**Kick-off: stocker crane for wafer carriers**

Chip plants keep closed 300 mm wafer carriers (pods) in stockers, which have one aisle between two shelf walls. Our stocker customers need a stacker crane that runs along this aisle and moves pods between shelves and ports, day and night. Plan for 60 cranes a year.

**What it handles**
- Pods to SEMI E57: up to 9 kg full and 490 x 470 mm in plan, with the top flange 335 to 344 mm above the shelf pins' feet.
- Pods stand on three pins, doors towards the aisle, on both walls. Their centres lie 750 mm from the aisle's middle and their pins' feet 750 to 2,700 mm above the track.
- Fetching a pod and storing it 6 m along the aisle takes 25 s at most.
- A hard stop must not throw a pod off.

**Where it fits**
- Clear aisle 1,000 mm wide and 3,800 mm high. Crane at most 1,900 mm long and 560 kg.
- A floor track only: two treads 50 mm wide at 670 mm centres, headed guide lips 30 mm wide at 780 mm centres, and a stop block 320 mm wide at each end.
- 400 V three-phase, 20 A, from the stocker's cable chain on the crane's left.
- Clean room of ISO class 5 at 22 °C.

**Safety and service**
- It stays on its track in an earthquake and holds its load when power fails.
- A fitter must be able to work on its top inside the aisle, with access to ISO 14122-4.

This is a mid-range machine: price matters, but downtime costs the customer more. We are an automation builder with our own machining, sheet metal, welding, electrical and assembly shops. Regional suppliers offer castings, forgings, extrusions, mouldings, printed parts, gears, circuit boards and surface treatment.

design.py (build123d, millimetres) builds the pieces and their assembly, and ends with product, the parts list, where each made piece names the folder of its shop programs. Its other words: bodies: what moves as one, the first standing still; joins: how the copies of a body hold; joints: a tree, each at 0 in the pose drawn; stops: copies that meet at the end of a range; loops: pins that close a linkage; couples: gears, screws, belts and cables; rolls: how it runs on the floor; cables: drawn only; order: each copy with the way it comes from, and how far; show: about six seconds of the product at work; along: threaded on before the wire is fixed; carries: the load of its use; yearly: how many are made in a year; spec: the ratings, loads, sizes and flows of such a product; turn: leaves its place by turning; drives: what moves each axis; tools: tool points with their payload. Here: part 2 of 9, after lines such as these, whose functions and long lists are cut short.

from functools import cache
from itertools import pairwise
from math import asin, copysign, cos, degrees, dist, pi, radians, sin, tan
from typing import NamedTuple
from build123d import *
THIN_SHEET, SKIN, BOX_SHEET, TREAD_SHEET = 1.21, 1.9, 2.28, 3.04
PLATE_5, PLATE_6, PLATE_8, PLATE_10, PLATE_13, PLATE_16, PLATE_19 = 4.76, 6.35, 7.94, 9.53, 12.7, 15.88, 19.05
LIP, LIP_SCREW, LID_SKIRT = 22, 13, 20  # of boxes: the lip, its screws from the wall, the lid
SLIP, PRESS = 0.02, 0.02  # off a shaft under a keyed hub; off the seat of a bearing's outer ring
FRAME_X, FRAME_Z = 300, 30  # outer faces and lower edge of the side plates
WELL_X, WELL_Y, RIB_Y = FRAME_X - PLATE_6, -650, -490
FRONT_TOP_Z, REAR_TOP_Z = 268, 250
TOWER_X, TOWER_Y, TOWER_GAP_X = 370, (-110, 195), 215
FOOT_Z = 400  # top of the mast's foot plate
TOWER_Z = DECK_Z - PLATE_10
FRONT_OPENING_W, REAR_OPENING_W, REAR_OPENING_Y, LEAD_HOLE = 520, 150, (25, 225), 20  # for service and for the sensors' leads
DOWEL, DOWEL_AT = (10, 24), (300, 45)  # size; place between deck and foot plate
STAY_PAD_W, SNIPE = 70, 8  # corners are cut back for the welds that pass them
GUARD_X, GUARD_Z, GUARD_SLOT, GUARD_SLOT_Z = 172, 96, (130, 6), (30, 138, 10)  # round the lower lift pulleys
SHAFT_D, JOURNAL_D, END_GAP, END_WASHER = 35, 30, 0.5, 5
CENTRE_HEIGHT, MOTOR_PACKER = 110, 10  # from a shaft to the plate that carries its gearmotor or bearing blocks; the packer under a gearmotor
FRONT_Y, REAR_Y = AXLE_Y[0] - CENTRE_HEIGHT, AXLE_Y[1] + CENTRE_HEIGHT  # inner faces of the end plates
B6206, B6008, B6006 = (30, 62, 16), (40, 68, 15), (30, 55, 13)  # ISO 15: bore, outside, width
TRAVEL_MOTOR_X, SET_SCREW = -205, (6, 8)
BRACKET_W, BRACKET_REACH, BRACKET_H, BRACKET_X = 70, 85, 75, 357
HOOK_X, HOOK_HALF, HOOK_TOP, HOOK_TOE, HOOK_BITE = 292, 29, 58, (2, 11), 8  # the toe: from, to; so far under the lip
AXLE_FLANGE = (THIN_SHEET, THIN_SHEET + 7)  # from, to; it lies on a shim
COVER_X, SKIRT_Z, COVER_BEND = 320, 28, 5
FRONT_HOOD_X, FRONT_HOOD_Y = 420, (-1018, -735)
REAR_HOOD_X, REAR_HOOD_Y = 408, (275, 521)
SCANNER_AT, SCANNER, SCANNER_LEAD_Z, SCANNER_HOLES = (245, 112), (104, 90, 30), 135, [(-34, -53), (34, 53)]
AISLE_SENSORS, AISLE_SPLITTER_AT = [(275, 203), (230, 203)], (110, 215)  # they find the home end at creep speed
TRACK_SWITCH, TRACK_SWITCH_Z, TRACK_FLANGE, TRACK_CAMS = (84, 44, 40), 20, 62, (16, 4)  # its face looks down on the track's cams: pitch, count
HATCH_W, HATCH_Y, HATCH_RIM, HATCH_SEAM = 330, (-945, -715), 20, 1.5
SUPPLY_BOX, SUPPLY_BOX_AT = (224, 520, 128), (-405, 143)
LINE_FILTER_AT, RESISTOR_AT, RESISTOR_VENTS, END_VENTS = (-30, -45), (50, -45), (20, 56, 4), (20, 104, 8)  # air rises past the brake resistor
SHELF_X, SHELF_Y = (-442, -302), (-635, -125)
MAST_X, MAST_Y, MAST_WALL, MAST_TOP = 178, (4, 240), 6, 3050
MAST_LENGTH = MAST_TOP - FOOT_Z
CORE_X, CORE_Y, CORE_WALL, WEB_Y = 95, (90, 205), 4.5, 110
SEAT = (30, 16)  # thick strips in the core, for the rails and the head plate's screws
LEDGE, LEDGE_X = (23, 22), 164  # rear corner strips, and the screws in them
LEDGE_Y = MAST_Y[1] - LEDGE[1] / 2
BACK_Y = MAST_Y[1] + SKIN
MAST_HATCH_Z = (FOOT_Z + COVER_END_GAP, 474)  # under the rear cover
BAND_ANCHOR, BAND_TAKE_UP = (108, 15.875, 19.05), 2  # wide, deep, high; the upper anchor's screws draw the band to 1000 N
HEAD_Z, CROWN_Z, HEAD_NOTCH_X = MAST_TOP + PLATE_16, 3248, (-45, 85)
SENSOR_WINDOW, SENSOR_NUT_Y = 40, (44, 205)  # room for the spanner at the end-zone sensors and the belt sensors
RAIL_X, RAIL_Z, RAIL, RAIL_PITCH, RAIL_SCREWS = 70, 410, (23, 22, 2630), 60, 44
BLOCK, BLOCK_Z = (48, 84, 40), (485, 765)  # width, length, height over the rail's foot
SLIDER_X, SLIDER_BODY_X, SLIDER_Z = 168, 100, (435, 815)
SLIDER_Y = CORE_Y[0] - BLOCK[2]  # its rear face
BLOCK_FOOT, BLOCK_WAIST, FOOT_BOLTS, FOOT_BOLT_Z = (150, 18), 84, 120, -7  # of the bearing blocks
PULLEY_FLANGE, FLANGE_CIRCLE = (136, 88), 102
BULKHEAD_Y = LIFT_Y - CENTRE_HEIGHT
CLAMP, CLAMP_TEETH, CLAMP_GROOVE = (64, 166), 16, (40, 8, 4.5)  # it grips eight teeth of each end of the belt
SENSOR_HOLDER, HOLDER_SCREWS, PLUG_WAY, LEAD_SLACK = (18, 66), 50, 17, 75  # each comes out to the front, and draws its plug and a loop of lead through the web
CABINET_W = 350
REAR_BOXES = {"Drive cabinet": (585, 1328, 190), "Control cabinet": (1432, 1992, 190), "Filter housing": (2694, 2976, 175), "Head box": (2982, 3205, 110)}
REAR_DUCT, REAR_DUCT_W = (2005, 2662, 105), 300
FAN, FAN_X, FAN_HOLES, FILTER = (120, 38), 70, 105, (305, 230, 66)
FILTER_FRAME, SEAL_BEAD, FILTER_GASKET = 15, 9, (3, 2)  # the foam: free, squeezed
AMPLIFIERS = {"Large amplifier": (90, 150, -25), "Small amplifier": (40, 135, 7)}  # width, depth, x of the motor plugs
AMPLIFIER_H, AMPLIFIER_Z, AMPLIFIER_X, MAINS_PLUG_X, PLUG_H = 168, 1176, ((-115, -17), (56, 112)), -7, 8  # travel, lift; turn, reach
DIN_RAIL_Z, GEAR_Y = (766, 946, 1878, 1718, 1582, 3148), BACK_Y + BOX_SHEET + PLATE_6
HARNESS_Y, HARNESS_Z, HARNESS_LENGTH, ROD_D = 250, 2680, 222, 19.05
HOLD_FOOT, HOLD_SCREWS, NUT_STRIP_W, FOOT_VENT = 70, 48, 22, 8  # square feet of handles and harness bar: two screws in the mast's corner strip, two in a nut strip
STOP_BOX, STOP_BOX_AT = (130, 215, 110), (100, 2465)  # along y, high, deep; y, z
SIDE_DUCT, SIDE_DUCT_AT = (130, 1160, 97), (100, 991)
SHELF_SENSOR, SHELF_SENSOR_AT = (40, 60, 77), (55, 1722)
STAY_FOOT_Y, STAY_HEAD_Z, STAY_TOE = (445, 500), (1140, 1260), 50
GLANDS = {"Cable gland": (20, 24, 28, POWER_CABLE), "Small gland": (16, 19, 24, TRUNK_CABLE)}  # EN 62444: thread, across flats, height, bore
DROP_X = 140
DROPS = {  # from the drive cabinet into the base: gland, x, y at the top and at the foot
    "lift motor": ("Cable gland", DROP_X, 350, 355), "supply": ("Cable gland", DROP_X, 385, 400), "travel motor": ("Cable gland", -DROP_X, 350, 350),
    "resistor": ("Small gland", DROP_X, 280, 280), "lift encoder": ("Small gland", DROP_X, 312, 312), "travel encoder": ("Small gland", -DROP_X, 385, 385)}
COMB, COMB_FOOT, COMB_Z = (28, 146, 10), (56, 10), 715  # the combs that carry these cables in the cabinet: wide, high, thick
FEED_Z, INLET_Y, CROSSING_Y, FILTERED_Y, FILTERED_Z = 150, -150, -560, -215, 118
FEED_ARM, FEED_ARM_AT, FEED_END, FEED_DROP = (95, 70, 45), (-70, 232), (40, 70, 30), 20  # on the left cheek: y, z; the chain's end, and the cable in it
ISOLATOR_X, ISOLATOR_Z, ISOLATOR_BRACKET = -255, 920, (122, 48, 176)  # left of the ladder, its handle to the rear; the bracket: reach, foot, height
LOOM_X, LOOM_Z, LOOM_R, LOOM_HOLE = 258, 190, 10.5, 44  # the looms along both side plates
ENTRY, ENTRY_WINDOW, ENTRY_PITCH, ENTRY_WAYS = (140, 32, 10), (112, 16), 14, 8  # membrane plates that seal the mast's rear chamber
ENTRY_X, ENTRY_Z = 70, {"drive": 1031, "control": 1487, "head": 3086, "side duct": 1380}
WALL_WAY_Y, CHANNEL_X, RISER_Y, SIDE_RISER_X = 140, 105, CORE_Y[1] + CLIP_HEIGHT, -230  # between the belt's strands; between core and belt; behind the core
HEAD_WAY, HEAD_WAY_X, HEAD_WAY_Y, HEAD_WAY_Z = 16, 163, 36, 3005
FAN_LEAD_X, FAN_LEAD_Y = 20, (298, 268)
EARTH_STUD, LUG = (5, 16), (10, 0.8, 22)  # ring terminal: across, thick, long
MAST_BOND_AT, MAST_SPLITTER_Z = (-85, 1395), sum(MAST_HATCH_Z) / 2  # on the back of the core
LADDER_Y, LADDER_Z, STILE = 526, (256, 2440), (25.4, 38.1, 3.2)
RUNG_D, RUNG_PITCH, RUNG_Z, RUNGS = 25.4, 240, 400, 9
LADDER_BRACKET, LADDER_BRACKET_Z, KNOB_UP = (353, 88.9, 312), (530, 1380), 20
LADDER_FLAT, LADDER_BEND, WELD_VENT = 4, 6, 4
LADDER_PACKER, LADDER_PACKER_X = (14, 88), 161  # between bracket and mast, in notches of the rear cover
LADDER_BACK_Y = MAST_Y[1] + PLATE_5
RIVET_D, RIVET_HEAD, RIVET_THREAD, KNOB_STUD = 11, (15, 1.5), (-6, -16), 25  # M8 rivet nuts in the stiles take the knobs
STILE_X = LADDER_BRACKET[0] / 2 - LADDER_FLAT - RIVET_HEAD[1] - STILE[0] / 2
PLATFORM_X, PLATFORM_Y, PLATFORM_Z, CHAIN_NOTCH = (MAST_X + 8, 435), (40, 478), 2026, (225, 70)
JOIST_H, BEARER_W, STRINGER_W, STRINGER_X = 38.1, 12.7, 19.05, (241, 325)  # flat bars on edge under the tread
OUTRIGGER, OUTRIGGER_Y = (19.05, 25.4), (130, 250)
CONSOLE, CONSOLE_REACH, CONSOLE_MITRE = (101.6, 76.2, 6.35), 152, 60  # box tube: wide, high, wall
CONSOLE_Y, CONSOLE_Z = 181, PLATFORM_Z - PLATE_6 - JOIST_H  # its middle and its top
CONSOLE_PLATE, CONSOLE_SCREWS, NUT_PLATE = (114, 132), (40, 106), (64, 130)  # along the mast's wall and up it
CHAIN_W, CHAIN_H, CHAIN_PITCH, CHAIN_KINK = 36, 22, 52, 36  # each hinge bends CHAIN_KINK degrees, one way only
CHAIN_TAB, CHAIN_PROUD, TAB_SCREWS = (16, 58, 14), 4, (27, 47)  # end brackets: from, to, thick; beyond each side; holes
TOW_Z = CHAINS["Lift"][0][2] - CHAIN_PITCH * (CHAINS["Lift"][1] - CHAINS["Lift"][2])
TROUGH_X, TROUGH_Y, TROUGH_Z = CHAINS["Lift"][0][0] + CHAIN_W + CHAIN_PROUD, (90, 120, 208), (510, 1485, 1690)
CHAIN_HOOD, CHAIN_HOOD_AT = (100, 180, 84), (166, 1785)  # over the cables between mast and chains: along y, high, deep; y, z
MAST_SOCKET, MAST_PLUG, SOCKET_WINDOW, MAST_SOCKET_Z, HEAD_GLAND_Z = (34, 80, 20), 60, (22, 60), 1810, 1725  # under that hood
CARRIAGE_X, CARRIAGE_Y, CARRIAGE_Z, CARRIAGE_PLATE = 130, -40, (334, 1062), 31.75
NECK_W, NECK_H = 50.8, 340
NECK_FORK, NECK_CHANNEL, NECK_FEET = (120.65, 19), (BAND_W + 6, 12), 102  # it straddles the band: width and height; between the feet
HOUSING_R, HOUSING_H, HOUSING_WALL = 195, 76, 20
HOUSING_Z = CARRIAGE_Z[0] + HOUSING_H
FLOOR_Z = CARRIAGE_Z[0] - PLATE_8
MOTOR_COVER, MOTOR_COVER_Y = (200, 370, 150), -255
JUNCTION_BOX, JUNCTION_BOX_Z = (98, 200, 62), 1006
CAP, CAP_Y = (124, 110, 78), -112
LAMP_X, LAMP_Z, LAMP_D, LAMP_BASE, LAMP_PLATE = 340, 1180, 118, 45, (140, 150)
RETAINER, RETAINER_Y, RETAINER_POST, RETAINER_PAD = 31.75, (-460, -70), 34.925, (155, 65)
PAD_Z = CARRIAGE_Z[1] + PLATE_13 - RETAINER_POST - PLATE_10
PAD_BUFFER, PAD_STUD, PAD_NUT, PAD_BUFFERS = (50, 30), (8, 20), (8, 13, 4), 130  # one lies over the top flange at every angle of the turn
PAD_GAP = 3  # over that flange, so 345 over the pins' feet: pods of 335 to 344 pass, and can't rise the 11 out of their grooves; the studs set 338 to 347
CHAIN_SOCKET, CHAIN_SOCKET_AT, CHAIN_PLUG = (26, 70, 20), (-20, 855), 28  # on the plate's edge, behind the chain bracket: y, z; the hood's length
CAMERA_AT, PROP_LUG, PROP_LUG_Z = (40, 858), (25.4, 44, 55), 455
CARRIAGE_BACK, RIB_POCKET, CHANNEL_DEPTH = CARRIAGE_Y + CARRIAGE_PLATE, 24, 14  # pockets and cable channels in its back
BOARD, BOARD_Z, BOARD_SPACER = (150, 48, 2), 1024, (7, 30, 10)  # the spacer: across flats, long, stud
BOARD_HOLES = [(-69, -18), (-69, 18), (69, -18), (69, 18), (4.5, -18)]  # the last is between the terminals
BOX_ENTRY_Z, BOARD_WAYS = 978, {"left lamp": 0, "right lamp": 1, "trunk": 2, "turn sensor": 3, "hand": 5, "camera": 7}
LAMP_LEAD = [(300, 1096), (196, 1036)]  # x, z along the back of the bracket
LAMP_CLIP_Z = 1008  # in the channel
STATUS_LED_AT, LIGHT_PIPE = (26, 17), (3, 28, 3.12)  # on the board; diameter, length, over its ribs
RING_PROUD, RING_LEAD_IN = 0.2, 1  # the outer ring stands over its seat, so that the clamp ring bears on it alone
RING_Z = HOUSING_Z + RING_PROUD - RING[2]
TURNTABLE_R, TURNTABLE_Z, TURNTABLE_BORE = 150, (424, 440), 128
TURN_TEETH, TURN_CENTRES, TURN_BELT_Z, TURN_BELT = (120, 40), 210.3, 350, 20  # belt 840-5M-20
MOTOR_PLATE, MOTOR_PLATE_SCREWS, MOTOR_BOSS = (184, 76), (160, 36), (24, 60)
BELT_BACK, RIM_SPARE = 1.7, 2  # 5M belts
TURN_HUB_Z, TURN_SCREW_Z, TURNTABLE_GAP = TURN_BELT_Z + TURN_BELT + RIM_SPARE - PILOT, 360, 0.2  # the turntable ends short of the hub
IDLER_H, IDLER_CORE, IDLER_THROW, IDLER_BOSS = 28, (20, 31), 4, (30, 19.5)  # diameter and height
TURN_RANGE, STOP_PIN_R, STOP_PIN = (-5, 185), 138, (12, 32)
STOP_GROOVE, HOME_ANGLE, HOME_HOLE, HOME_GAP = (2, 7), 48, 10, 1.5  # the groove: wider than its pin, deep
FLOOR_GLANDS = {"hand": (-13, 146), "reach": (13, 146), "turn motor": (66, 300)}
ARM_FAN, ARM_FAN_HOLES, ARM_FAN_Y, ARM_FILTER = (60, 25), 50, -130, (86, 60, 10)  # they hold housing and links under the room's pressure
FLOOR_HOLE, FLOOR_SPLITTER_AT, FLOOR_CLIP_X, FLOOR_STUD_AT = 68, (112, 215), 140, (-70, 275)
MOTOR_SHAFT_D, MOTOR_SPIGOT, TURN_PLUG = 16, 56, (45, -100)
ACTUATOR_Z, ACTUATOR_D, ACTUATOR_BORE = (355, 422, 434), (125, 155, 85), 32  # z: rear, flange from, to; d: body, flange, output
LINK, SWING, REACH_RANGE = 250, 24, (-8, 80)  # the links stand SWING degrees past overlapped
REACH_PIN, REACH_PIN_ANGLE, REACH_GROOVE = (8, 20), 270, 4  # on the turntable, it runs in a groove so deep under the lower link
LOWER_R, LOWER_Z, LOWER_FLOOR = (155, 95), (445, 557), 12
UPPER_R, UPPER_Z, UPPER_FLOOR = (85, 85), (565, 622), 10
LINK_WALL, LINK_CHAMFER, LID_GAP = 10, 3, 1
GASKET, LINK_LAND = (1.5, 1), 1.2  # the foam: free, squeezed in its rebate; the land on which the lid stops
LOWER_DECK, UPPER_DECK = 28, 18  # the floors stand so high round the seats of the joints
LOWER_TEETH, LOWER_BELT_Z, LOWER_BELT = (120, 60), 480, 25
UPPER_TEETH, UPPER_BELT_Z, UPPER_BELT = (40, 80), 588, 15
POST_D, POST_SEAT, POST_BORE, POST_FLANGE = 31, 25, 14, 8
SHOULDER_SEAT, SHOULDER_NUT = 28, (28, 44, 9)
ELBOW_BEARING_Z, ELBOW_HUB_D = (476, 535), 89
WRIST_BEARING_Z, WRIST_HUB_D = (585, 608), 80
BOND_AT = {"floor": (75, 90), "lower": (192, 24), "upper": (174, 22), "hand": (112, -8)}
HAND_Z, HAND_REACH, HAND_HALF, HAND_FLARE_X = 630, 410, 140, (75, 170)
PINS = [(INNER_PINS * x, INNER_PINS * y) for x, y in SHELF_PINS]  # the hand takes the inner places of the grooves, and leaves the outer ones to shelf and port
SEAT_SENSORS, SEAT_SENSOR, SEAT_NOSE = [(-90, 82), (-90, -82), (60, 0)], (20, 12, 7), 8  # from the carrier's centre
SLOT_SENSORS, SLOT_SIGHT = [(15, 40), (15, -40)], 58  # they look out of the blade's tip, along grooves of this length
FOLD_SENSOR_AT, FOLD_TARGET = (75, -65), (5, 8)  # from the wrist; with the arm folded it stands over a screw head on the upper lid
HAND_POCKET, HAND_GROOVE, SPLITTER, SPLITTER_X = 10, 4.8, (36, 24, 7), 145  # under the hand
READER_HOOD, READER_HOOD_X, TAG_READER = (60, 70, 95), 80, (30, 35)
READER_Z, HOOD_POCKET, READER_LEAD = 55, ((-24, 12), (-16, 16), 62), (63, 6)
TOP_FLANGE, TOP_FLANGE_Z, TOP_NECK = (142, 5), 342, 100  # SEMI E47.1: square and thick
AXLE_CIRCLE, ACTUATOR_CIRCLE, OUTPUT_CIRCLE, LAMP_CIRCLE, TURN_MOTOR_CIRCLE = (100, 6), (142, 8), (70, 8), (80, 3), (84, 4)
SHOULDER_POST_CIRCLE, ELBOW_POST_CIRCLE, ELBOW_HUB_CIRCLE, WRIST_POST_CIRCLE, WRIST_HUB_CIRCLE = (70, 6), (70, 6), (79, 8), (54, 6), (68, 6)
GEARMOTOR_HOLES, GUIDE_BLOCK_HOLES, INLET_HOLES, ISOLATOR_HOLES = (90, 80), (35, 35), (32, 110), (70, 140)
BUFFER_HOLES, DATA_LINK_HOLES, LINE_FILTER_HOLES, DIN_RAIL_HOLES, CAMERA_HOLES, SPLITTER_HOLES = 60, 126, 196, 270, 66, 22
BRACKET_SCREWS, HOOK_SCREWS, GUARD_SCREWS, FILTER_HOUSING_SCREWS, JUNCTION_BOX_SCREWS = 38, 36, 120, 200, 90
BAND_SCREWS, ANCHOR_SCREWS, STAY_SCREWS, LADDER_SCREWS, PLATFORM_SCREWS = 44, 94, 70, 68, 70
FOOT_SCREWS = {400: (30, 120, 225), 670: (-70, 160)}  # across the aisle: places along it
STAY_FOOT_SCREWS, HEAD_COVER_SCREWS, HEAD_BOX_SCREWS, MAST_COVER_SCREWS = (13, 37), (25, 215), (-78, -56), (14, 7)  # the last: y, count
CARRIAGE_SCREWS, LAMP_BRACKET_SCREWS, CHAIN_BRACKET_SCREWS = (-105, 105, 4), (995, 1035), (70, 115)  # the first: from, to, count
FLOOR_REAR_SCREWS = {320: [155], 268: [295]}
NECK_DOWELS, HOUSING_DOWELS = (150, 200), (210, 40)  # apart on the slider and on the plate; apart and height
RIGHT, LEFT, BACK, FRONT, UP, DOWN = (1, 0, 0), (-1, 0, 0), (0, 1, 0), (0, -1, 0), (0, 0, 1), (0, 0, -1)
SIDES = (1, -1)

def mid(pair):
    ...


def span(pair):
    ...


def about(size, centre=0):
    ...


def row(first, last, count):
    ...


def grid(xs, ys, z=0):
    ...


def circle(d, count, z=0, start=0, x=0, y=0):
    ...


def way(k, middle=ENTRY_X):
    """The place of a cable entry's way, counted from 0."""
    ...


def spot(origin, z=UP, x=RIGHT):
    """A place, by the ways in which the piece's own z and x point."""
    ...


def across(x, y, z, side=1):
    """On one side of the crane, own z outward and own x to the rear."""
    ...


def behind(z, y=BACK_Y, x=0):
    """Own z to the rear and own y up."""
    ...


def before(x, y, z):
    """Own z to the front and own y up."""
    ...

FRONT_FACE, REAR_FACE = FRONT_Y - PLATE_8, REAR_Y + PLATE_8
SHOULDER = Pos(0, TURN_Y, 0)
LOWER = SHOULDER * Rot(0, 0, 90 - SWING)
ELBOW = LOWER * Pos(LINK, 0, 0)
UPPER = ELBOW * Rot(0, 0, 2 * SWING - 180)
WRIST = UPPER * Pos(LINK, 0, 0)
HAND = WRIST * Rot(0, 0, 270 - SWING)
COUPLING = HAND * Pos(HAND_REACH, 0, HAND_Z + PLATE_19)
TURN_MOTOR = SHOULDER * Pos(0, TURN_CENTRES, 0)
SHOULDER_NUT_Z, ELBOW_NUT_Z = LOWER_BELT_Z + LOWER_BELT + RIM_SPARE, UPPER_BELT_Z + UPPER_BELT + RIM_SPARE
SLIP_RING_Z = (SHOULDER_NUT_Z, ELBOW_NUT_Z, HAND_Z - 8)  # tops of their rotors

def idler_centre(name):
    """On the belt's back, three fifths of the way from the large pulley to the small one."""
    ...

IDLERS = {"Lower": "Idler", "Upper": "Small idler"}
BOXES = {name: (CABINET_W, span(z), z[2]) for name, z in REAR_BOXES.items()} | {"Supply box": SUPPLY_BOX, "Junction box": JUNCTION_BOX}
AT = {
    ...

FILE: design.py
    "Ladder web": [Pos(0, LADDER_BACK_Y + LADDER_FLAT, z - PLATE_5 / 2) for z in LADDER_BRACKET_Z],
    "Ladder stile": [spot((s * STILE_X, LADDER_Y, LADDER_Z[0]), x=(s, 0, 0)) for s in SIDES],
    "Stile plug": [spot((s * STILE_X, LADDER_Y, z), way) for z, way in zip(LADDER_Z, (DOWN, UP)) for s in SIDES],
    "Ladder rung": [across(0, LADDER_Y, RUNG_Z + k * RUNG_PITCH) for k in range(RUNGS)],
    "Star knob": [across(LADDER_BRACKET[0] / 2, LADDER_Y, z + KNOB_UP, s) for z in LADDER_BRACKET_Z for s in SIDES],
    "Console plate": [across(MAST_X, CONSOLE_Y, CONSOLE_Z - CONSOLE[1] / 2, s) for s in SIDES],
    "Console": [spot((s * (MAST_X + PLATE_13), CONSOLE_Y, CONSOLE_Z - CONSOLE[1] / 2), (s, 0, 0), UP) for s in SIDES],
    "Stringer": [Pos(s * x, mid(PLATFORM_Y), CONSOLE_Z) for s in SIDES for x in STRINGER_X],
    "Bearer": [Pos(s * mid((CHAIN_NOTCH[0], PLATFORM_X[1])), y, CONSOLE_Z) for s in SIDES for y in about(span(PLATFORM_Y) - BEARER_W, mid(PLATFORM_Y))],
    "Outrigger": [spot((s * (STRINGER_X[1] + STRINGER_W / 2), y, PLATFORM_Z - PLATE_6), DOWN, (s, 0, 0)) for s in SIDES for y in OUTRIGGER_Y],
    "Platform": [spot((0, 0, PLATFORM_Z - PLATE_6 / 2), (0, 0, s), (s, 0, 0)) for s in SIDES],
    # carriage
    "Carriage plate": [before(0, CARRIAGE_Y + CARRIAGE_PLATE, CARRIAGE_Z[0])],
    "Drive housing": [SHOULDER * Pos(0, 0, CARRIAGE_Z[0])],
    "Housing floor": [SHOULDER * Pos(0, 0, FLOOR_Z)],
    "Motor cover": [Pos(0, MOTOR_COVER_Y, FLOOR_Z - MOTOR_COVER[2])],
    "Junction box": [spot((0, CARRIAGE_Y, JUNCTION_BOX_Z), FRONT, UP)],
    "Crossbar": [Pos(0, 0, CARRIAGE_Z[1])],
    "Crossbar cap": [spot((0, CAP_Y, CARRIAGE_Z[1] + PLATE_13 + CAP[2]), DOWN)],
    "Lamp bracket": [spot((s * LAMP_X, CARRIAGE_Y + (s - 1) * PLATE_8 / 2, LAMP_Z), (0, -s, 0), (s, 0, 0)) for s in SIDES],
    "Warning lamp": [before(s * LAMP_X, CARRIAGE_Y - PLATE_8, LAMP_Z) for s in SIDES],
    "Retainer arm": [Pos(0, RETAINER_Y[0], CARRIAGE_Z[1] + PLATE_13)],
    "Retainer post": [Pos(0, RETAINER_Y[0], PAD_Z + PLATE_10)],
    "Retainer pad": [Pos(0, RETAINER_Y[0], PAD_Z)],
    "Retainer buffer": [Pos(x, RETAINER_Y[0], COUPLING.position.Z + TOP_FLANGE_Z + PAD_GAP + PAD_BUFFER[1]) for x in about(PAD_BUFFERS)],
    "Retainer nut": [Pos(x, RETAINER_Y[0], PAD_Z - PAD_NUT[2]) for x in about(PAD_BUFFERS)],
    "Chain bracket": [Pos(TROUGH_X, CARRIAGE_Y, TOW_Z + CHAIN_TAB[0])],
    "Chain socket": [across(CARRIAGE_X, *CHAIN_SOCKET_AT)],
    "Camera": [before(CAMERA_AT[0], CARRIAGE_Y, CAMERA_AT[1])],
    "Prop lug": [across(CARRIAGE_X, CARRIAGE_Y + CARRIAGE_PLATE / 2, PROP_LUG_Z)],
    "Carriage dowel": [behind(mid(SLIDER_Z) + s * NECK_DOWELS[0] / 2, SLIDER_Y - PLATE_19 - DOWEL[1] / 2, s * NECK_FEET / 2) for s in SIDES]
    + [behind(z, CARRIAGE_BACK - DOWEL[1] / 2) for z in about(NECK_DOWELS[1], mid(SLIDER_Z))]
    + [behind(CARRIAGE_Z[0] + HOUSING_DOWELS[1], CARRIAGE_Y - DOWEL[1] / 2, x) for x in about(HOUSING_DOWELS[0])],
    "Cable cover": [behind(0, CARRIAGE_BACK)],
    "Box entry": [before(0, CARRIAGE_Y - BOX_SHEET, BOX_ENTRY_Z)],
    "Carriage board": [before(0, CARRIAGE_Y - BOX_SHEET - BOARD_SPACER[1], BOARD_Z)],
    "Board spacer": [before(x, CARRIAGE_Y - BOX_SHEET, BOARD_Z + z) for x, z in BOARD_HOLES],
    "Light pipe": [before(STATUS_LED_AT[0], CARRIAGE_Y - JUNCTION_BOX[2] - BOX_SHEET, BOARD_Z + STATUS_LED_AT[1])],
    # turn drive
    "Turn bearing inner": [SHOULDER * Pos(0, 0, RING_Z)],
    "Clamp ring": [SHOULDER * Pos(0, 0, HOUSING_Z + RING_PROUD)],
    "Turntable": [SHOULDER * Pos(0, 0, RING_Z)],
    "Turn stop pin": [SHOULDER * Pos(-STOP_PIN_R, 0, HOUSING_Z - 5)],
    "Turn sensor": [SHOULDER * Rot(0, 0, HOME_ANGLE) * Pos(TURNTABLE_R + HOME_GAP, 0, HOUSING_Z)],
    "Turn hub": [SHOULDER * Pos(0, 0, TURN_HUB_Z)],
    "Turn pulley": [SHOULDER * Pos(0, 0, TURN_BELT_Z - RIM_SPARE)],
    "Turn gearmotor": [TURN_MOTOR * Pos(0, 0, FLOOR_Z)],
    "Motor plate": [TURN_MOTOR * Pos(0, 0, FLOOR_Z)],
    "Turn motor pulley": [TURN_MOTOR * Pos(0, 0, TURN_BELT_Z - RIM_SPARE + THIN_SHEET)],
    "Motor key": [TURN_MOTOR * Pos(MOTOR_SHAFT_D / 2, 0, TURN_BELT_Z + TURN_BELT / 2)],
    "Motor washer": [TURN_MOTOR * Pos(0, 0, TURN_BELT_Z + TURN_BELT + RIM_SPARE)],
    "Turn belt": [SHOULDER * Pos(0, 0, TURN_BELT_Z) * Rot(0, 0, 90)],
    "Arm fan": [SHOULDER * Pos(0, ARM_FAN_Y, CARRIAGE_Z[0])],
    "Arm filter": [SHOULDER * spot((0, ARM_FAN_Y, FLOOR_Z), DOWN)],
    "Idler core": [LOWER * Pos(idler_centre("Lower")) * Pos(0, 0, LOWER_Z[0] + LOWER_FLOOR + IDLER_BOSS[1])],
    "Small idler core": [UPPER * Pos(idler_centre("Upper")) * Pos(0, 0, UPPER_Z[0] + UPPER_FLOOR)],
    **{f"{name} disc": [at * Pos(0, 0, z + up) for up in (-RIM_SPARE, belt + RIM_SPARE - THIN_SHEET)] for name, at, z, belt in (
        ("Motor", TURN_MOTOR, TURN_BELT_Z, TURN_BELT), ("Shoulder", SHOULDER, LOWER_BELT_Z, LOWER_BELT), ("Elbow", ELBOW, UPPER_BELT_Z, UPPER_BELT))},
    # arm
    "Reach actuator": [SHOULDER * Pos(0, 0, ACTUATOR_Z[0])],
    "Reach stop pin": [SHOULDER * Rot(0, 0, REACH_PIN_ANGLE) * Pos(STOP_PIN_R, 0, LOWER_Z[0] + REACH_GROOVE - END_GAP - REACH_PIN[1])],
    "Shoulder post": [SHOULDER * Pos(0, 0, ACTUATOR_Z[0] - POST_FLANGE)],
    "Shoulder dowel": [SHOULDER * Pos(SHOULDER_POST_CIRCLE[0] / 2, 0, ACTUATOR_Z[0] - POST_FLANGE)],
    "Shoulder pulley": [SHOULDER * Pos(0, 0, LOWER_BELT_Z - RIM_SPARE + THIN_SHEET)],
    "Shoulder key": [SHOULDER * Rot(0, 0, angle) * Pos(SHOULDER_SEAT / 2, 0, LOWER_BELT_Z + LOWER_BELT / 2) for angle in (0, 180)],
    "Post key": [ELBOW * Pos(POST_SEAT / 2, 0, UPPER_BELT_Z + UPPER_BELT / 2)],
    "Slip ring": [joint * Pos(0, 0, z) for joint, z in zip((SHOULDER, ELBOW, WRIST), SLIP_RING_Z)],
    "Shoulder locknut": [SHOULDER * Pos(0, 0, SHOULDER_NUT_Z)],
    "Pulley locknut": [ELBOW * Pos(0, 0, ELBOW_NUT_Z)],
    "Lower link": [LOWER * Pos(0, 0, LOWER_Z[0])],
    "Lower gasket": [LOWER * Pos(0, 0, LOWER_Z[1] - GASKET[1])],
    "Lower lid": [LOWER * Pos(0, 0, LOWER_Z[1])],
    "Lower belt": [LOWER * Pos(0, 0, LOWER_BELT_Z)],
    "Elbow post": [ELBOW * Pos(0, 0, LOWER_Z[0] + LOWER_FLOOR)],
    "Elbow bearing inner": [ELBOW * Pos(0, 0, z) for z in ELBOW_BEARING_Z],
    "Elbow spacer": [ELBOW * Pos(0, 0, ELBOW_BEARING_Z[0] + B6008[2])],
    "Elbow hub": [ELBOW * Pos(0, 0, ELBOW_BEARING_Z[0])],
    "Elbow locknut": [ELBOW * Pos(0, 0, ELBOW_BEARING_Z[1] + B6008[2])],
    "Elbow pulley": [ELBOW * Pos(0, 0, UPPER_BELT_Z - RIM_SPARE + THIN_SHEET)],
    "Upper link": [UPPER * Pos(0, 0, UPPER_Z[0])],
    "Upper gasket": [UPPER * Pos(0, 0, UPPER_Z[1] - GASKET[1])],
    "Upper lid": [UPPER * Pos(0, 0, UPPER_Z[1])],
    "Upper belt": [UPPER * Pos(0, 0, UPPER_BELT_Z)],
    "Wrist post": [WRIST * Pos(0, 0, UPPER_Z[0] + UPPER_FLOOR)],
    "Wrist bearing inner": [WRIST * Pos(0, 0, z) for z in WRIST_BEARING_Z],
    "Wrist spacer": [WRIST * Pos(0, 0, WRIST_BEARING_Z[0] + B6006[2])],
    "Wrist hub": [WRIST * Pos(0, 0, WRIST_BEARING_Z[0])],
    "Wrist locknut": [WRIST * Pos(0, 0, WRIST_BEARING_Z[1] + B6006[2])],
    "Hand": [HAND * Pos(0, 0, HAND_Z)],
    "Coupling pin": [COUPLING * Pos(*at) for at in PINS],
    "Seating sensor": [COUPLING * Pos(*at) * Rot(0, 0, 180) for at in SEAT_SENSORS],
    "Slot sensor": [COUPLING * Pos(*at) * Rot(0, 0, 180) for at in SLOT_SENSORS],
    "Fold sensor": [HAND * Pos(*FOLD_SENSOR_AT, HAND_Z + PLATE_19)],
    "Fold target": [HAND * Rot(0, 0, REACH_RANGE[0]) * Pos(*FOLD_SENSOR_AT, UPPER_Z[1] + TREAD_SHEET)],
    "Sensor splitter": [HAND * spot((SPLITTER_X, 0, HAND_Z + HAND_POCKET), DOWN), behind(AISLE_SPLITTER_AT[1], FRONT_Y, AISLE_SPLITTER_AT[0]),
                        SHOULDER * spot((*FLOOR_SPLITTER_AT, CARRIAGE_Z[0]), x=BACK), behind(MAST_SPLITTER_Z, CORE_Y[1])],
    "Reader hood": [HAND * Pos(READER_HOOD_X, 0, HAND_Z + PLATE_19)],
    "Carrier": [COUPLING],
}
LID_SEAL = {name: FILTER_GASKET[1] * (name == "Filter housing") for name in BOXES}
GEAR_PLATES = {"Drive gear plate": "Drive cabinet", "Control gear plate": "Control cabinet", "Head gear plate": "Head box"}
AT |= {f"{name} lid": [AT[name][0] * spot((0, 0, size[2] + LID_SEAL[name] + BOX_SHEET), DOWN)] for name, size in BOXES.items()}
AT |= {plate: [AT[box][0] * Pos(0, 0, BOX_SHEET)] for plate, box in GEAR_PLATES.items()}
SUPPLY_GEAR = AT["Supply box"][0] * Pos(0, 0, BOX_SHEET)
ON_RAILS = {"Breaker": [(1, 46)], "Contactor": [(1, -20), (1, -80)], "Terminal row": [(2, 0), (5, 0)], "Control breaker": [(3, 120)], "Power supply": [(3, 60)],
            "Safety relay": [(3, -88)], "Controller": [(4, 10)], "Head terminals": [(6, 0)]}  # the rail's number and x
GLAND_SEATS = {  # the gland, the piece that it sits in, its place
    "feed": ("Cable gland", "Supply box", across(-FRAME_X, CROSSING_Y, FEED_Z, -1)),
    "filtered": ("Cable gland", "Supply box", across(-FRAME_X, FILTERED_Y, FILTERED_Z, -1)),
    "resistor": ("Small gland", "Supply box", across(-FRAME_X, FILTERED_Y, LOOM_Z, -1)),
    **{f"{name} top": (gland, "Drive cabinet", spot((x, y, REAR_BOXES["Drive cabinet"][0]), DOWN)) for name, (gland, x, y, _) in DROPS.items()},
    **{f"{name} foot": (gland, "Rear top plate", Pos(x, y, REAR_TOP_Z)) for name, (gland, x, _, y) in DROPS.items()},
    **{f"fan {k} foot": ("Small gland", "Control cabinet", Pos(-s * FAN_LEAD_X, FAN_LEAD_Y[0], REAR_BOXES["Control cabinet"][1])) for k, s in enumerate(SIDES, 1)},
    **{f"fan {k} top": ("Small gland", "Filter housing", spot((-s * FAN_LEAD_X, FAN_LEAD_Y[1], REAR_BOXES["Filter housing"][0]), DOWN)) for k, s in enumerate(SIDES, 1)},
    "shelf sensor": ("Small gland", "Side duct", Pos(SIDE_RISER_X, WALL_WAY_Y, SIDE_DUCT_AT[1] + SIDE_DUCT[1] / 2)),
    "stop": ("Small gland", "Mast", across(MAST_X, WALL_WAY_Y, STOP_BOX_AT[1] + 40, -1)),
    "head chain": ("Small gland", "Mast", across(MAST_X, WALL_WAY_Y, HEAD_GLAND_Z)),
    **{name: ("Small gland", "Housing floor", SHOULDER * Pos(*at, CARRIAGE_Z[0])) for name, at in FLOOR_GLANDS.items()},
}
GLAND_WALLS = dict.fromkeys(BOXES, BOX_SHEET) | {"Side duct": SKIN}  # sheet takes a locknut, plate a thread
EARTHED = ["Side plate", "Supply box", "Supply box lid", "Drive cabinet", "Drive cabinet lid", "Control cabinet", "Control cabinet lid", "Housing floor"]
STUD_WALLS = dict.fromkeys(EARTHED, BOX_SHEET) | {"Side plate": PLATE_6, "Housing floor": PLATE_8}
AT |= {
    # inside the boxes
    "DIN rail": [behind(z, GEAR_Y) for z in DIN_RAIL_Z],
    **{name: [behind(AMPLIFIER_Z, GEAR_Y, x) for x in xs] for name, xs in zip(AMPLIFIERS, AMPLIFIER_X)},
    **{name: [behind(DIN_RAIL_Z[rail - 1], GEAR_Y, x) for rail, x in places] for name, places in ON_RAILS.items()},
    "Line filter": [SUPPLY_GEAR * Pos(LINE_FILTER_AT)],
    "Cable comb": [spot((s * DROP_X, GEAR_Y, COMB_Z), (0, 0, s), (s, 0, 0)) for s in SIDES],
    "Brake resistor": [SUPPLY_GEAR * Pos(RESISTOR_AT)],
    "Fan": [AT["Filter housing"][0] * Pos(s * FAN_X, 0, BOX_SHEET) for s in SIDES],
    "Filter gasket": [AT["Filter housing lid"][0] * Pos(0, 0, BOX_SHEET)],
    "Filter": [AT["Filter housing lid"][0] * Pos(0, 0, BOX_SHEET + FILTER_GASKET[1])],
    "Tag reader": [AT["Reader hood"][0] * spot((READER_HOOD[0] / 2 + 2, 0, READER_Z), RIGHT, BACK)],
    "Set screw": [AT[name][0] * spot((0, (SHAFT_D - SLIP) / 2 + SET_SCREW[1], 61), BACK) for name in ("Travel gearmotor", "Lift gearmotor")]
    + [AT["Reader hood"][0] * spot((READER_HOOD[0] / 2 - 8, TAG_READER[0] / 2 + SET_SCREW[1], READER_Z), BACK)],
    "Gearmotor packer": [AT[name][0] * spot((-CENTRE_HEIGHT, 0, 0), RIGHT, BACK) for name in ("Travel gearmotor", "Lift gearmotor")],
    "Corner seal": [AT["Filter housing"][0] * Pos(sx * (CABINET_W / 2 - BOX_SHEET), sy * (BOXES["Filter housing"][1] / 2 - BOX_SHEET)) * Rot(0, 0, 90 * k)
                    for k, (sx, sy) in enumerate(((-1, -1), (1, -1), (1, 1), (-1, 1)))],
    "Rivet nut": [at * Pos(0, 0, -LADDER_FLAT - RIVET_HEAD[1]) for at in AT["Star knob"]],
    "Nut plate": [at * Pos(0, 0, -MAST_WALL - PLATE_10) for at in AT["Console plate"] + AT["Fall anchor"]],
    "Nut strip": [at * Pos(-HOLD_SCREWS / 2, 0, -MAST_WALL - PLATE_10) for at in AT["Handle foot"] + AT["Harness plate"]],
    "Roller nut": [at * Pos(0, 0, PLATE_6) for at in AT["Roller stud"]],
    "Sensor nut": [before(x, FRONT_FACE, z) for x, z in AISLE_SENSORS]
    + [behind(at.position.Z, y, at.position.X) for y, sensors in zip(SENSOR_NUT_Y, (AT["Proximity sensor"][2:], AT["Belt sensor"])) for at in sensors]
    + [at * spot((0, 0, PLATE_5), x=BACK) for at in AT["Sensor holder"]],
    # cable ways
    **{name: [at for gland, _, at in GLAND_SEATS.values() if gland == name] for name in GLANDS},
    **{nut: [at * spot((0, 0, -GLAND_WALLS[wall]), DOWN) for gland, wall, at in GLAND_SEATS.values() if gland == name and wall in GLAND_WALLS] for name, nut in zip(GLANDS, ("Gland nut", "Small gland nut"))},
    "Cable entry": [behind(ENTRY_Z[name], GEAR_Y, x) for name, x in (("drive", ENTRY_X), ("control", ENTRY_X), ("control", -ENTRY_X), ("head", 0))]
    + [spot((-MAST_X, WALL_WAY_Y, ENTRY_Z["side duct"]), LEFT, UP)],
    "Grommet": [before(-LOOM_X, RIB_Y, LOOM_Z)] + [before(s * LOOM_X, TOWER_Y[1], LOOM_Z) for s in SIDES] + [across(WELL_X, CROSSING_Y, FEED_Z, -1)],
    "Bulkhead grommet": [before(s * LOOM_X, BULKHEAD_Y, LOOM_Z) for s in SIDES],
    "Mast grommet": [across(MAST_X - MAST_WALL, AT["Head chain end"][0].position.Y, HEAD_WAY_Z)],
    "Loom clip": [spot((s * WELL_X, y, LOOM_Z), (-s, 0, 0), UP) for s, y in ((1, -70), (-1, -70), (-1, -770))],
    "Cable clip": [behind(z, CORE_Y[1], x) for x, zs in ((ENTRY_X - 1.5 * ENTRY_PITCH, (600, 900)), (-ENTRY_X - ENTRY_PITCH / 2, (1700, 2000, 2300))) for z in zs]
    + [spot((s * mid([x for x, _ in LAMP_LEAD]), CARRIAGE_Y, mid([z for _, z in LAMP_LEAD])), BACK, UP) * Rot(0, 0, -30 * s) for s in SIDES]
    + [spot((way(BOARD_WAYS[name], 0), CARRIAGE_BACK - CHANNEL_DEPTH, LAMP_CLIP_Z), BACK, foot) for name, foot in (("right lamp", RIGHT), ("left lamp", LEFT))]
    + [SHOULDER * Pos(FLOOR_CLIP_X, 0, CARRIAGE_Z[0])],
    "Earth stud": [spot((-WELL_X, INLET_Y - 90, 55), LEFT, BACK), AT["Supply box"][0] * spot((-60, 170, 0), x=FRONT), AT["Supply box lid"][0] * spot((-60, -170, 0), x=BACK)]
    + [at for z in (DIN_RAIL_Z[1], DIN_RAIL_Z[4]) for at in (spot((-CABINET_W / 2, GEAR_Y + 60, z - 105), RIGHT, UP), spot((-110, BACK_Y + BOXES["Drive cabinet"][2] + BOX_SHEET, z - 10), FRONT, DOWN))]
    + [SHOULDER * Pos(*FLOOR_STUD_AT, FLOOR_Z)],
}
AT["Bond lug"] = [  # in pairs, on both sides of turntable and shoulder, of the elbow, and of the wrist; the last earths the mast
    SHOULDER * spot((*BOND_AT["floor"], FLOOR_Z), DOWN, FRONT),
    *(frame * spot((x, -s * y, z), UP, LEFT) for frame, (x, y), z in ((LOWER, BOND_AT["lower"], LOWER_Z[0] + LOWER_DECK), (UPPER, BOND_AT["upper"], UPPER_Z[0] + UPPER_DECK)) for s in SIDES),
    HAND * spot((*BOND_AT["hand"], HAND_Z + HAND_POCKET), DOWN, LEFT), spot((MAST_BOND_AT[0], CORE_Y[1], MAST_BOND_AT[1]), BACK, UP)]
AT["Gland nut"] += [at * spot((0, 0, -SKIN), DOWN) for at in AT["Pendant socket"]]
AT["Earth lug"] = [at * Pos(0, 0, STUD_WALLS[wall]) for wall, at in zip(EARTHED, AT["Earth stud"])]
AT["Earth nut"] = [at * Pos(0, 0, LUG[1]) for at in AT["Earth lug"]]
# The second parts of bought units lie as the first do.
AT |= {second: AT[first] for first, second in [
    ("Travel gearmotor", "Travel gearmotor output"), ("Lift gearmotor", "Lift gearmotor output"), ("Turn gearmotor", "Turn gearmotor output"),
    ("Reach actuator", "Reach actuator output"), ("Roller stud", "Guide roller"), ("Range finder", "Range finder head"), ("Warning lamp", "Lamp lens"),
    ("Stop button", "Stop contact block"), ("Key switch", "Key contact block"), ("Carrier", "Carrier door"), ("Fan", "Fan rotor"), ("Arm fan", "Arm fan rotor"), *((f"{name} core", f"{name} roller") for name in IDLERS.values()),
    ("Lift bumper", "Bumper rod"), ("Power inlet", "Power plug"), ("Chain socket", "Chain plug"), ("Mast socket", "Mast plug"), ("Slip ring", "Slip ring rotor"),
    *((f"{name} bearing inner", f"{name} bearing outer") for name in ("Shaft", "Turn", "Elbow", "Wrist"))]}

# ======================================================================== fastenings


class Fastening(NamedTuple):
    name: str
    passes: tuple  # pieces with clearance holes; the head bears on the first
    into: tuple  # pieces with tapped holes or clinch nuts
    screw: tuple  # head, thread, length
    grip: float  # from the head's seat to the thread's mouth
    sink: float  # depth of the counterbore
    clinched: float  # thickness of the sheet that holds a clinch nut
    seats: list  # for each copy of the piece that places it: the screws' places


FASTENINGS = []  # Screws on shafts, idlers and band anchors, and in carriage and arm, go in with medium threadlocker


def fasten(passes, into, screw, grip, points, out=UP, by=None, name=None, sink=0, clinched=0):
    """Lists a set of like screws. Their seats and the way out are given in the coordinates of the piece "by", else of the piece under the heads."""
    passes, into = (tuple(text.split(", ")) for text in (passes, into))
    places = [Pos()] if by == "crane" else AT[by or passes[0]]
    seats = [[at * Plane(point, z_dir=out).location for point in points] for at in places]
    FASTENINGS.append(Fastening(name or passes[0], passes, into, screw, grip, sink, clinched, seats))


def cap(d, length):
    return "Cap", d, length


def button(d, length):
    return "Button", d, length


def link_screws(radii, z):
    """Round the wall of an arm link."""
    first, second = (r - LINK_WALL / 2 for r in radii)
    side = 90 - degrees(asin((first - second) / LINK))
    ends = [(x + r * cos(radians(a)), r * sin(radians(a)), z) for x, r, angles in ((0, first, row(side, 360 - side, 4)), (LINK, second, row(-side, side, 3))) for a in angles]
    return ends + [(mid((a[0], b[0])), mid((a[1], b[1])), z) for a, b in ((ends[0], ends[-1]), (ends[3], ends[4]))]


# base
GEARMOTOR_FOOT = [(y, z) for y in about(GEARMOTOR_HOLES[0]) for z in about(GEARMOTOR_HOLES[1])]
for motor, plate, t in (("Travel gearmotor", "Front plate", PLATE_8), ("Lift gearmotor", "Mast bulkhead", PLATE_10)):
    fasten(f"{plate}, Gearmotor packer", motor, cap(10, 35), t + MOTOR_PACKER, [(-CENTRE_HEIGHT - t, *p) for p in GEARMOTOR_FOOT], LEFT, motor, motor)
fasten("Axle housing, Axle shim", "Side plate", cap(6, 16), AXLE_FLANGE[1], circle(*AXLE_CIRCLE, AXLE_FLANGE[1]))
fasten("End washer", "Axle, Lift shaft", cap(8, 25), END_WASHER + END_GAP, [(0, 0, END_WASHER)])
for piece in ("Roller bracket", "Front guide bracket", "Rear guide bracket"):
    fasten(piece, "Front plate, Rear plate", cap(8, 16), PLATE_6, [(PLATE_6, y, BRACKET_H - 17) for y in about(BRACKET_SCREWS)], RIGHT)
for y, outward, plate in ((FRONT_FACE - PLATE_10, FRONT, "Front plate"), (REAR_FACE + PLATE_10, BACK, "Rear plate")):
    fasten("Anti-tip hook", plate, cap(10, 20), PLATE_10, [(s * x, y, FRAME_Z + 15) for s in SIDES for x in about(HOOK_SCREWS, HOOK_X)], outward, "crane")

fasten("Buffer", "Front plate, Rear plate", cap(8, 16), 8, grid(about(BUFFER_HOLES), [0], 8))
fasten("Data link", "Front plate", cap(5, 12), 4, grid(about(DATA_LINK_HOLES), [0], 4))
fasten("Range finder", "Front plate", cap(5, 12), 4, [(*at, 4) for at in SCANNER_HOLES])
fasten("Track switch", "Front plate", cap(5, 10), 4, grid(about(TRACK_SWITCH[0] - 24), [mid((TRACK_SWITCH[1], TRACK_FLANGE))], 4))
COVER_SCREWS = about(2 * COVER_X - 80)
fasten("Front cover", "Front top plate", button(5, 8), SKIN, grid(COVER_SCREWS, row(FRONT_Y + 20, WELL_Y - 70, 3), FRONT_TOP_Z + SKIN), by="crane")
fasten("Front hatch", "Front top plate", button(5, 8), SKIN, grid(about(HATCH_W - 40), about(span(HATCH_Y) - HATCH_RIM), SKIN))
fasten("Rear cover", "Rear top plate", button(5, 8), SKIN, grid(COVER_SCREWS + about(REAR_OPENING_W + 40), (TOWER_Y[1] + 25, REAR_Y - STAY_PAD_W - 15), REAR_TOP_Z + SKIN), by="crane")
for end, x, ys, top in (("Front", FRONT_HOOD_X, FRONT_HOOD_Y, FRONT_TOP_Z), ("Rear", REAR_HOOD_X, REAR_HOOD_Y, REAR_TOP_Z)):
    fasten(f"{end} wheel housing", f"{end} top plate", button(5, 8), SKIN, [((top + SKIN - SKIRT_Z) / 2, y, x - COVER_X - inset) for y in about(span(ys) - 90) for inset in (22, 66)], RIGHT)
fasten("Feed shelf", "Front top plate", button(5, 8), TREAD_SHEET, grid([-35], row(*about(span(SHELF_Y) - 60), 3)), DOWN)
fasten("Power inlet", "Side plate", cap(5, 12), 5, grid(*map(about, INLET_HOLES), 5))
fasten("Feed arm", "Tower cheek", cap(6, 14), PLATE_5, [(PLATE_5, y, FEED_ARM[2] - 14) for y in about(BRACKET_SCREWS)], RIGHT)
fasten("Feed arm", "Feed chain end", cap(5, 12), PLATE_5, grid([0], about(BRACKET_SCREWS), PLATE_5), by="Feed chain end", name="Feed chain end")
fasten("Feed clip", "Well rib, Side plate, Mast", button(4, 8), 2, [(14, 0, 2)])
fasten("Isolator bracket", "Mast", cap(6, 20), PLATE_6, [(PLATE_6, LEDGE[1] / 2, z) for z in about(ISOLATOR_BRACKET[2] - 26)], RIGHT)
fasten("Isolator", "Isolator bracket", cap(5, 12), 5, grid(*map(about, ISOLATOR_HOLES), 5))
fasten("Supply box", "Side plate", button(5, 10), BOX_SHEET, grid(about(SUPPLY_BOX[0] - 80), about(SUPPLY_BOX[1] - 70), BOX_SHEET))
for piece in ("Line filter", "Brake resistor"):
    fasten(piece, "Supply box", button(4, 8), 2, grid([0], about(LINE_FILTER_HOLES), 2), clinched=BOX_SHEET)
fasten("Pulley guard", "Deck", button(5, 10), SKIN, grid(about(2 * GUARD_X + 24), about(GUARD_SCREWS), TOWER_Z - GUARD_Z - SKIN), DOWN)
fasten("Loom clip", "Side plate", button(5, 10), 4, [(26, 0, 4)])

# mast
fasten("Foot plate", "Deck", cap(10, 30), PLATE_19, [at for apart, ys in FOOT_SCREWS.items() for at in grid(about(apart), ys, PLATE_19)])
fasten("Lift rail", "Mast", cap(6, 25), RAIL[1] - 9, grid([0], row(*about(RAIL_PITCH * (RAIL_SCREWS - 1)), RAIL_SCREWS), RAIL[1] - 9), sink=9)
fasten("Head plate", "Mast", cap(8, 25), PLATE_16 - 8.5, grid(about(2 * RAIL_X), (CORE_Y[0] + SEAT[1] / 2, CORE_Y[1] - SEAT[1] / 2), PLATE_16 - 8.5), sink=8.5)
fasten("Bearing block", "Mast bulkhead", cap(10, 30), BLOCK_FOOT[1], grid([BLOCK_FOOT[1] - CENTRE_HEIGHT], about(FOOT_BOLTS), FOOT_BOLT_Z), RIGHT)
fasten("Pulley flange", "Lift pulley", button(4, 10), SKIN, circle(FLANGE_CIRCLE, 3, SKIN))
fasten("Slider", "Guide block", cap(6, 20), PLATE_19 - 6.5, grid(*map(about, GUIDE_BLOCK_HOLES), BLOCK[2] + PLATE_19 - 6.5), by="Guide block", sink=6.5)  # the blocks are tapped 8 deep
fasten("Slider", "Belt clamp", cap(6, 20), PLATE_19 - 9, grid(about(CLAMP[0] - 14), row(*about(CLAMP[1] - 30), 3), 9 - PLATE_19), DOWN, "Belt clamp", "Belt clamp", sink=9)
fasten("Neck", "Slider", cap(8, 25), NECK_FORK[1] - 8.5, grid(about(NECK_FEET), row(*about(span(BLOCK_Z)), 3), NECK_FORK[1] - 8.5), sink=8.5)
fasten("Seal band", "Band anchor", button(5, 10), THIN_SHEET, grid(about(BAND_SCREWS), [THIN_SHEET], 11), BACK, "Band anchor")
for at, plate, gap in zip(AT["Band anchor"], ("Foot plate", "Head plate"), (0, BAND_TAKE_UP)):
    seat = BAND_ANCHOR[2] - 5.5
    fasten("Band anchor", plate, cap(5, 25), seat + gap, [(at * Pos(x, THIN_SHEET / 2, seat)).position for x in about(ANCHOR_SCREWS)], Plane(at).z_dir, "crane", sink=5.5)
fasten("Mast front cover", "Mast", button(4, 8), SKIN, [(MAST_X + SKIN, MAST_COVER_SCREWS[0], z) for z in row(*about(MAST_LENGTH - 100), MAST_COVER_SCREWS[1])], RIGHT)
fasten("Mast rear cover", "Mast", button(5, 10), SKIN, grid(about(2 * LEDGE_X), [HARNESS_Z - FOOT_Z], SKIN))
fasten("Mast hatch", "Mast", button(5, 10), SKIN, grid(about(2 * LEDGE_X), about(span(MAST_HATCH_Z) - 30), SKIN))
fasten("Sensor holder", "Mast", cap(4, 10), PLATE_5, grid([0], about(HOLDER_SCREWS), PLATE_5))
fasten("Mast socket", "Mast", cap(4, 10), 4, grid([0], about(MAST_SOCKET[1] + 12), 4))
for s in SIDES:
    fasten("Head cover", "Head plate", button(4, 10), SKIN, [(s * (MAST_X + SKIN), y, HEAD_Z - PLATE_16 / 2) for y in HEAD_COVER_SCREWS], (s, 0, 0), "crane")
for piece, box in GEAR_PLATES.items():
    heights = HEAD_BOX_SCREWS if box == "Head box" else row(*about(BOXES[box][1] - 80), 3)
    fasten(f"{piece}, {box}, Mast rear cover", "Mast", cap(5, 20), PLATE_6 + BOX_SHEET + SKIN, grid(about(2 * LEDGE_X), heights, PLATE_6))
fasten("Filter housing, Mast rear cover", "Mast", button(5, 16), BOX_SHEET + SKIN, grid(about(2 * LEDGE_X), about(FILTER_HOUSING_SCREWS), BOX_SHEET))
for piece, (width, length, _) in BOXES.items():
    fasten(f"{piece} lid" + ", Filter gasket" * bool(LID_SEAL[piece]), piece, button(4, 8 + LID_SEAL[piece]), BOX_SHEET + LID_SEAL[piece], grid(about(width - 50), about(length - 28)), DOWN, clinched=BOX_SHEET)
fasten("Fan", "Filter housing", cap(4, 45), FAN[1], grid(about(FAN_HOLES), about(FAN_HOLES), FAN[1]), clinched=BOX_SHEET)
fasten("Filter housing lid, Filter gasket", "Filter", button(4, 12), BOX_SHEET + FILTER_GASKET[1], grid(about(FILTER[0] - FILTER_FRAME), about(FILTER[1] - 60)), DOWN, name="Filter")
fasten("DIN rail", ", ".join(GEAR_PLATES), button(4, 6), 1, grid(about(DIN_RAIL_HOLES), [0], 1))
fasten("Cable comb", "Drive gear plate", cap(4, 16), COMB_FOOT[1], grid(about(COMB_FOOT[0] - 12), [COMB_FOOT[1]]), BACK)
fasten("Cable entry", ", ".join([*GEAR_PLATES, "Mast"]), cap(4, 16), ENTRY[2], grid(about(ENTRY[0] - 12), [0], ENTRY[2]))
fasten("Cable clip", "Mast, Lamp bracket, Carriage plate, Housing floor", button(4, 8), 2, [(11, 0, 2)])
for piece in AMPLIFIERS:
    fasten(piece, "Drive gear plate", cap(5, 10), 4, grid([0], about(AMPLIFIER_H + 28), 4))
fasten("Rear duct, Mast rear cover", "Mast", button(5, 16), 2 * SKIN, grid(about(2 * LEDGE_X), row(*about(span(REAR_DUCT) - 50), 3), REAR_DUCT[2] - SKIN), DOWN)
for piece in ("Handle foot", "Harness plate"):
    fasten(piece, "Mast", cap(8, 25), PLATE_10, grid([HOLD_SCREWS / 2], about(HOLD_SCREWS), PLATE_10))
    fasten(f"{piece}, Mast", "Nut strip", cap(8, 25), PLATE_10 + MAST_WALL, grid([-HOLD_SCREWS / 2], about(HOLD_SCREWS), PLATE_10))
fasten("Stop box", "Mast", button(4, 8), SKIN, grid(about(STOP_BOX[0] - 30), about(STOP_BOX[1] + 2 * LIP_SCREW), STOP_BOX[2] - SKIN), DOWN)
fasten("Side duct", "Mast", button(4, 8), SKIN, grid([SIDE_DUCT[0] / 2 + LIP_SCREW], row(*about(SIDE_DUCT[1] - 60), 5), SIDE_DUCT[2] - SKIN), DOWN)
fasten("Shelf sensor", "Mast", cap(4, 10), 4, grid([0], about(SHELF_SENSOR[1] + 16), 4))
for piece, s in (("Right stay", 1), ("Left stay", -1)):
    fasten(piece, "Mast", cap(8, 20), PLATE_6, [(s * (MAST_X + PLATE_6), LEDGE_Y, z) for z in about(STAY_SCREWS, mid(STAY_HEAD_Z))], (s, 0, 0), "crane")
    fasten(f"{piece}, Rear top plate", "Stay pad", cap(8, 25), PLATE_6 + PLATE_5, grid([s * (STAY_TOE - 13)], STAY_FOOT_SCREWS, PLATE_6))
fasten("Chain trough", "Mast", button(5, 8), BOX_SHEET, [(MAST_X + BOX_SHEET, TROUGH_Y[0] + 11, z) for z in row(TROUGH_Z[0] + 90, TROUGH_Z[1] - 30, 4)], RIGHT, "crane")
fasten("Chain hood", "Mast", button(4, 8), SKIN, grid(about(CHAIN_HOOD[0] + 2 * LIP_SCREW), about(CHAIN_HOOD[1] - 50), CHAIN_HOOD[2] - SKIN), DOWN)
for end, s, holder in (("anchor", -1, "Chain trough"), ("end", 1, "Chain bracket")):
    holes, t = ([s * x for x in TAB_SCREWS], [CHAIN_H / 2 + 4.5]), PLATE_5 if s > 0 else BOX_SHEET
    fasten(holder, f"Lift chain {end}", button(5, 16), t, grid(*holes, CHAIN_W + CHAIN_PROUD + t), by=f"Lift chain {end}", name=f"Lift chain {end}")
    fasten(f"Head chain {end}", "Mast", cap(5, 45), CHAIN_W + 2 * CHAIN_PROUD - 5, grid(*holes, CHAIN_W + CHAIN_PROUD - 5), sink=5)
fasten("Ladder bracket, Ladder packer", "Mast", cap(6, 25), LADDER_FLAT + PLATE_5, grid(about(2 * LADDER_PACKER_X), about(LADDER_SCREWS), LADDER_FLAT))
fasten("Console plate, Mast", "Nut plate", cap(8, 30), PLATE_13 + MAST_WALL, grid(*map(about, CONSOLE_SCREWS), PLATE_13))
fasten("Fall anchor, Mast", "Nut plate", cap(8, 25), PLATE_8 + MAST_WALL, grid(*map(about, CONSOLE_SCREWS), PLATE_8))
fasten("Console", "Stringer", cap(8, 25), CONSOLE[2], [(CONSOLE[1] / 2 - CONSOLE[2], y, x - MAST_X - PLATE_13) for x in STRINGER_X for y in about(PLATFORM_SCREWS)], LEFT, name="Platform")

# carriage
fasten("Carriage plate", "Neck", cap(10, 40), CARRIAGE_PLATE - 11, [(0, CARRIAGE_Y + 11, z) for z in row(*about(NECK_H - 80, mid(SLIDER_Z)), 4)], FRONT, "crane", sink=11)
fasten("Carriage plate", "Drive housing", cap(10, 40), CARRIAGE_PLATE - 11, grid(row(*CARRIAGE_SCREWS), (18, HOUSING_H - 14), 11), DOWN, name="Drive housing", sink=11)
FLOOR_SCREWS = circle(2 * HOUSING_R - HOUSING_WALL, 6)[3:] + grid([HOUSING_R - HOUSING_WALL / 2], [0]) + [at for apart, ys in FLOOR_REAR_SCREWS.items() for at in grid(about(apart), ys)]
fasten("Housing floor", "Drive housing", cap(5, 16), PLATE_8, FLOOR_SCREWS, DOWN)
fasten("Motor plate", "Drive housing", cap(6, 20), PLATE_8, grid(*map(about, MOTOR_PLATE_SCREWS)), DOWN)
fasten("Turn gearmotor", "Motor plate", cap(5, 16), 8, circle(*TURN_MOTOR_CIRCLE, -8, 45), DOWN)
fasten("Motor washer", "Turn gearmotor output", cap(5, 12), TREAD_SHEET + END_GAP, [(0, 0, TREAD_SHEET)])
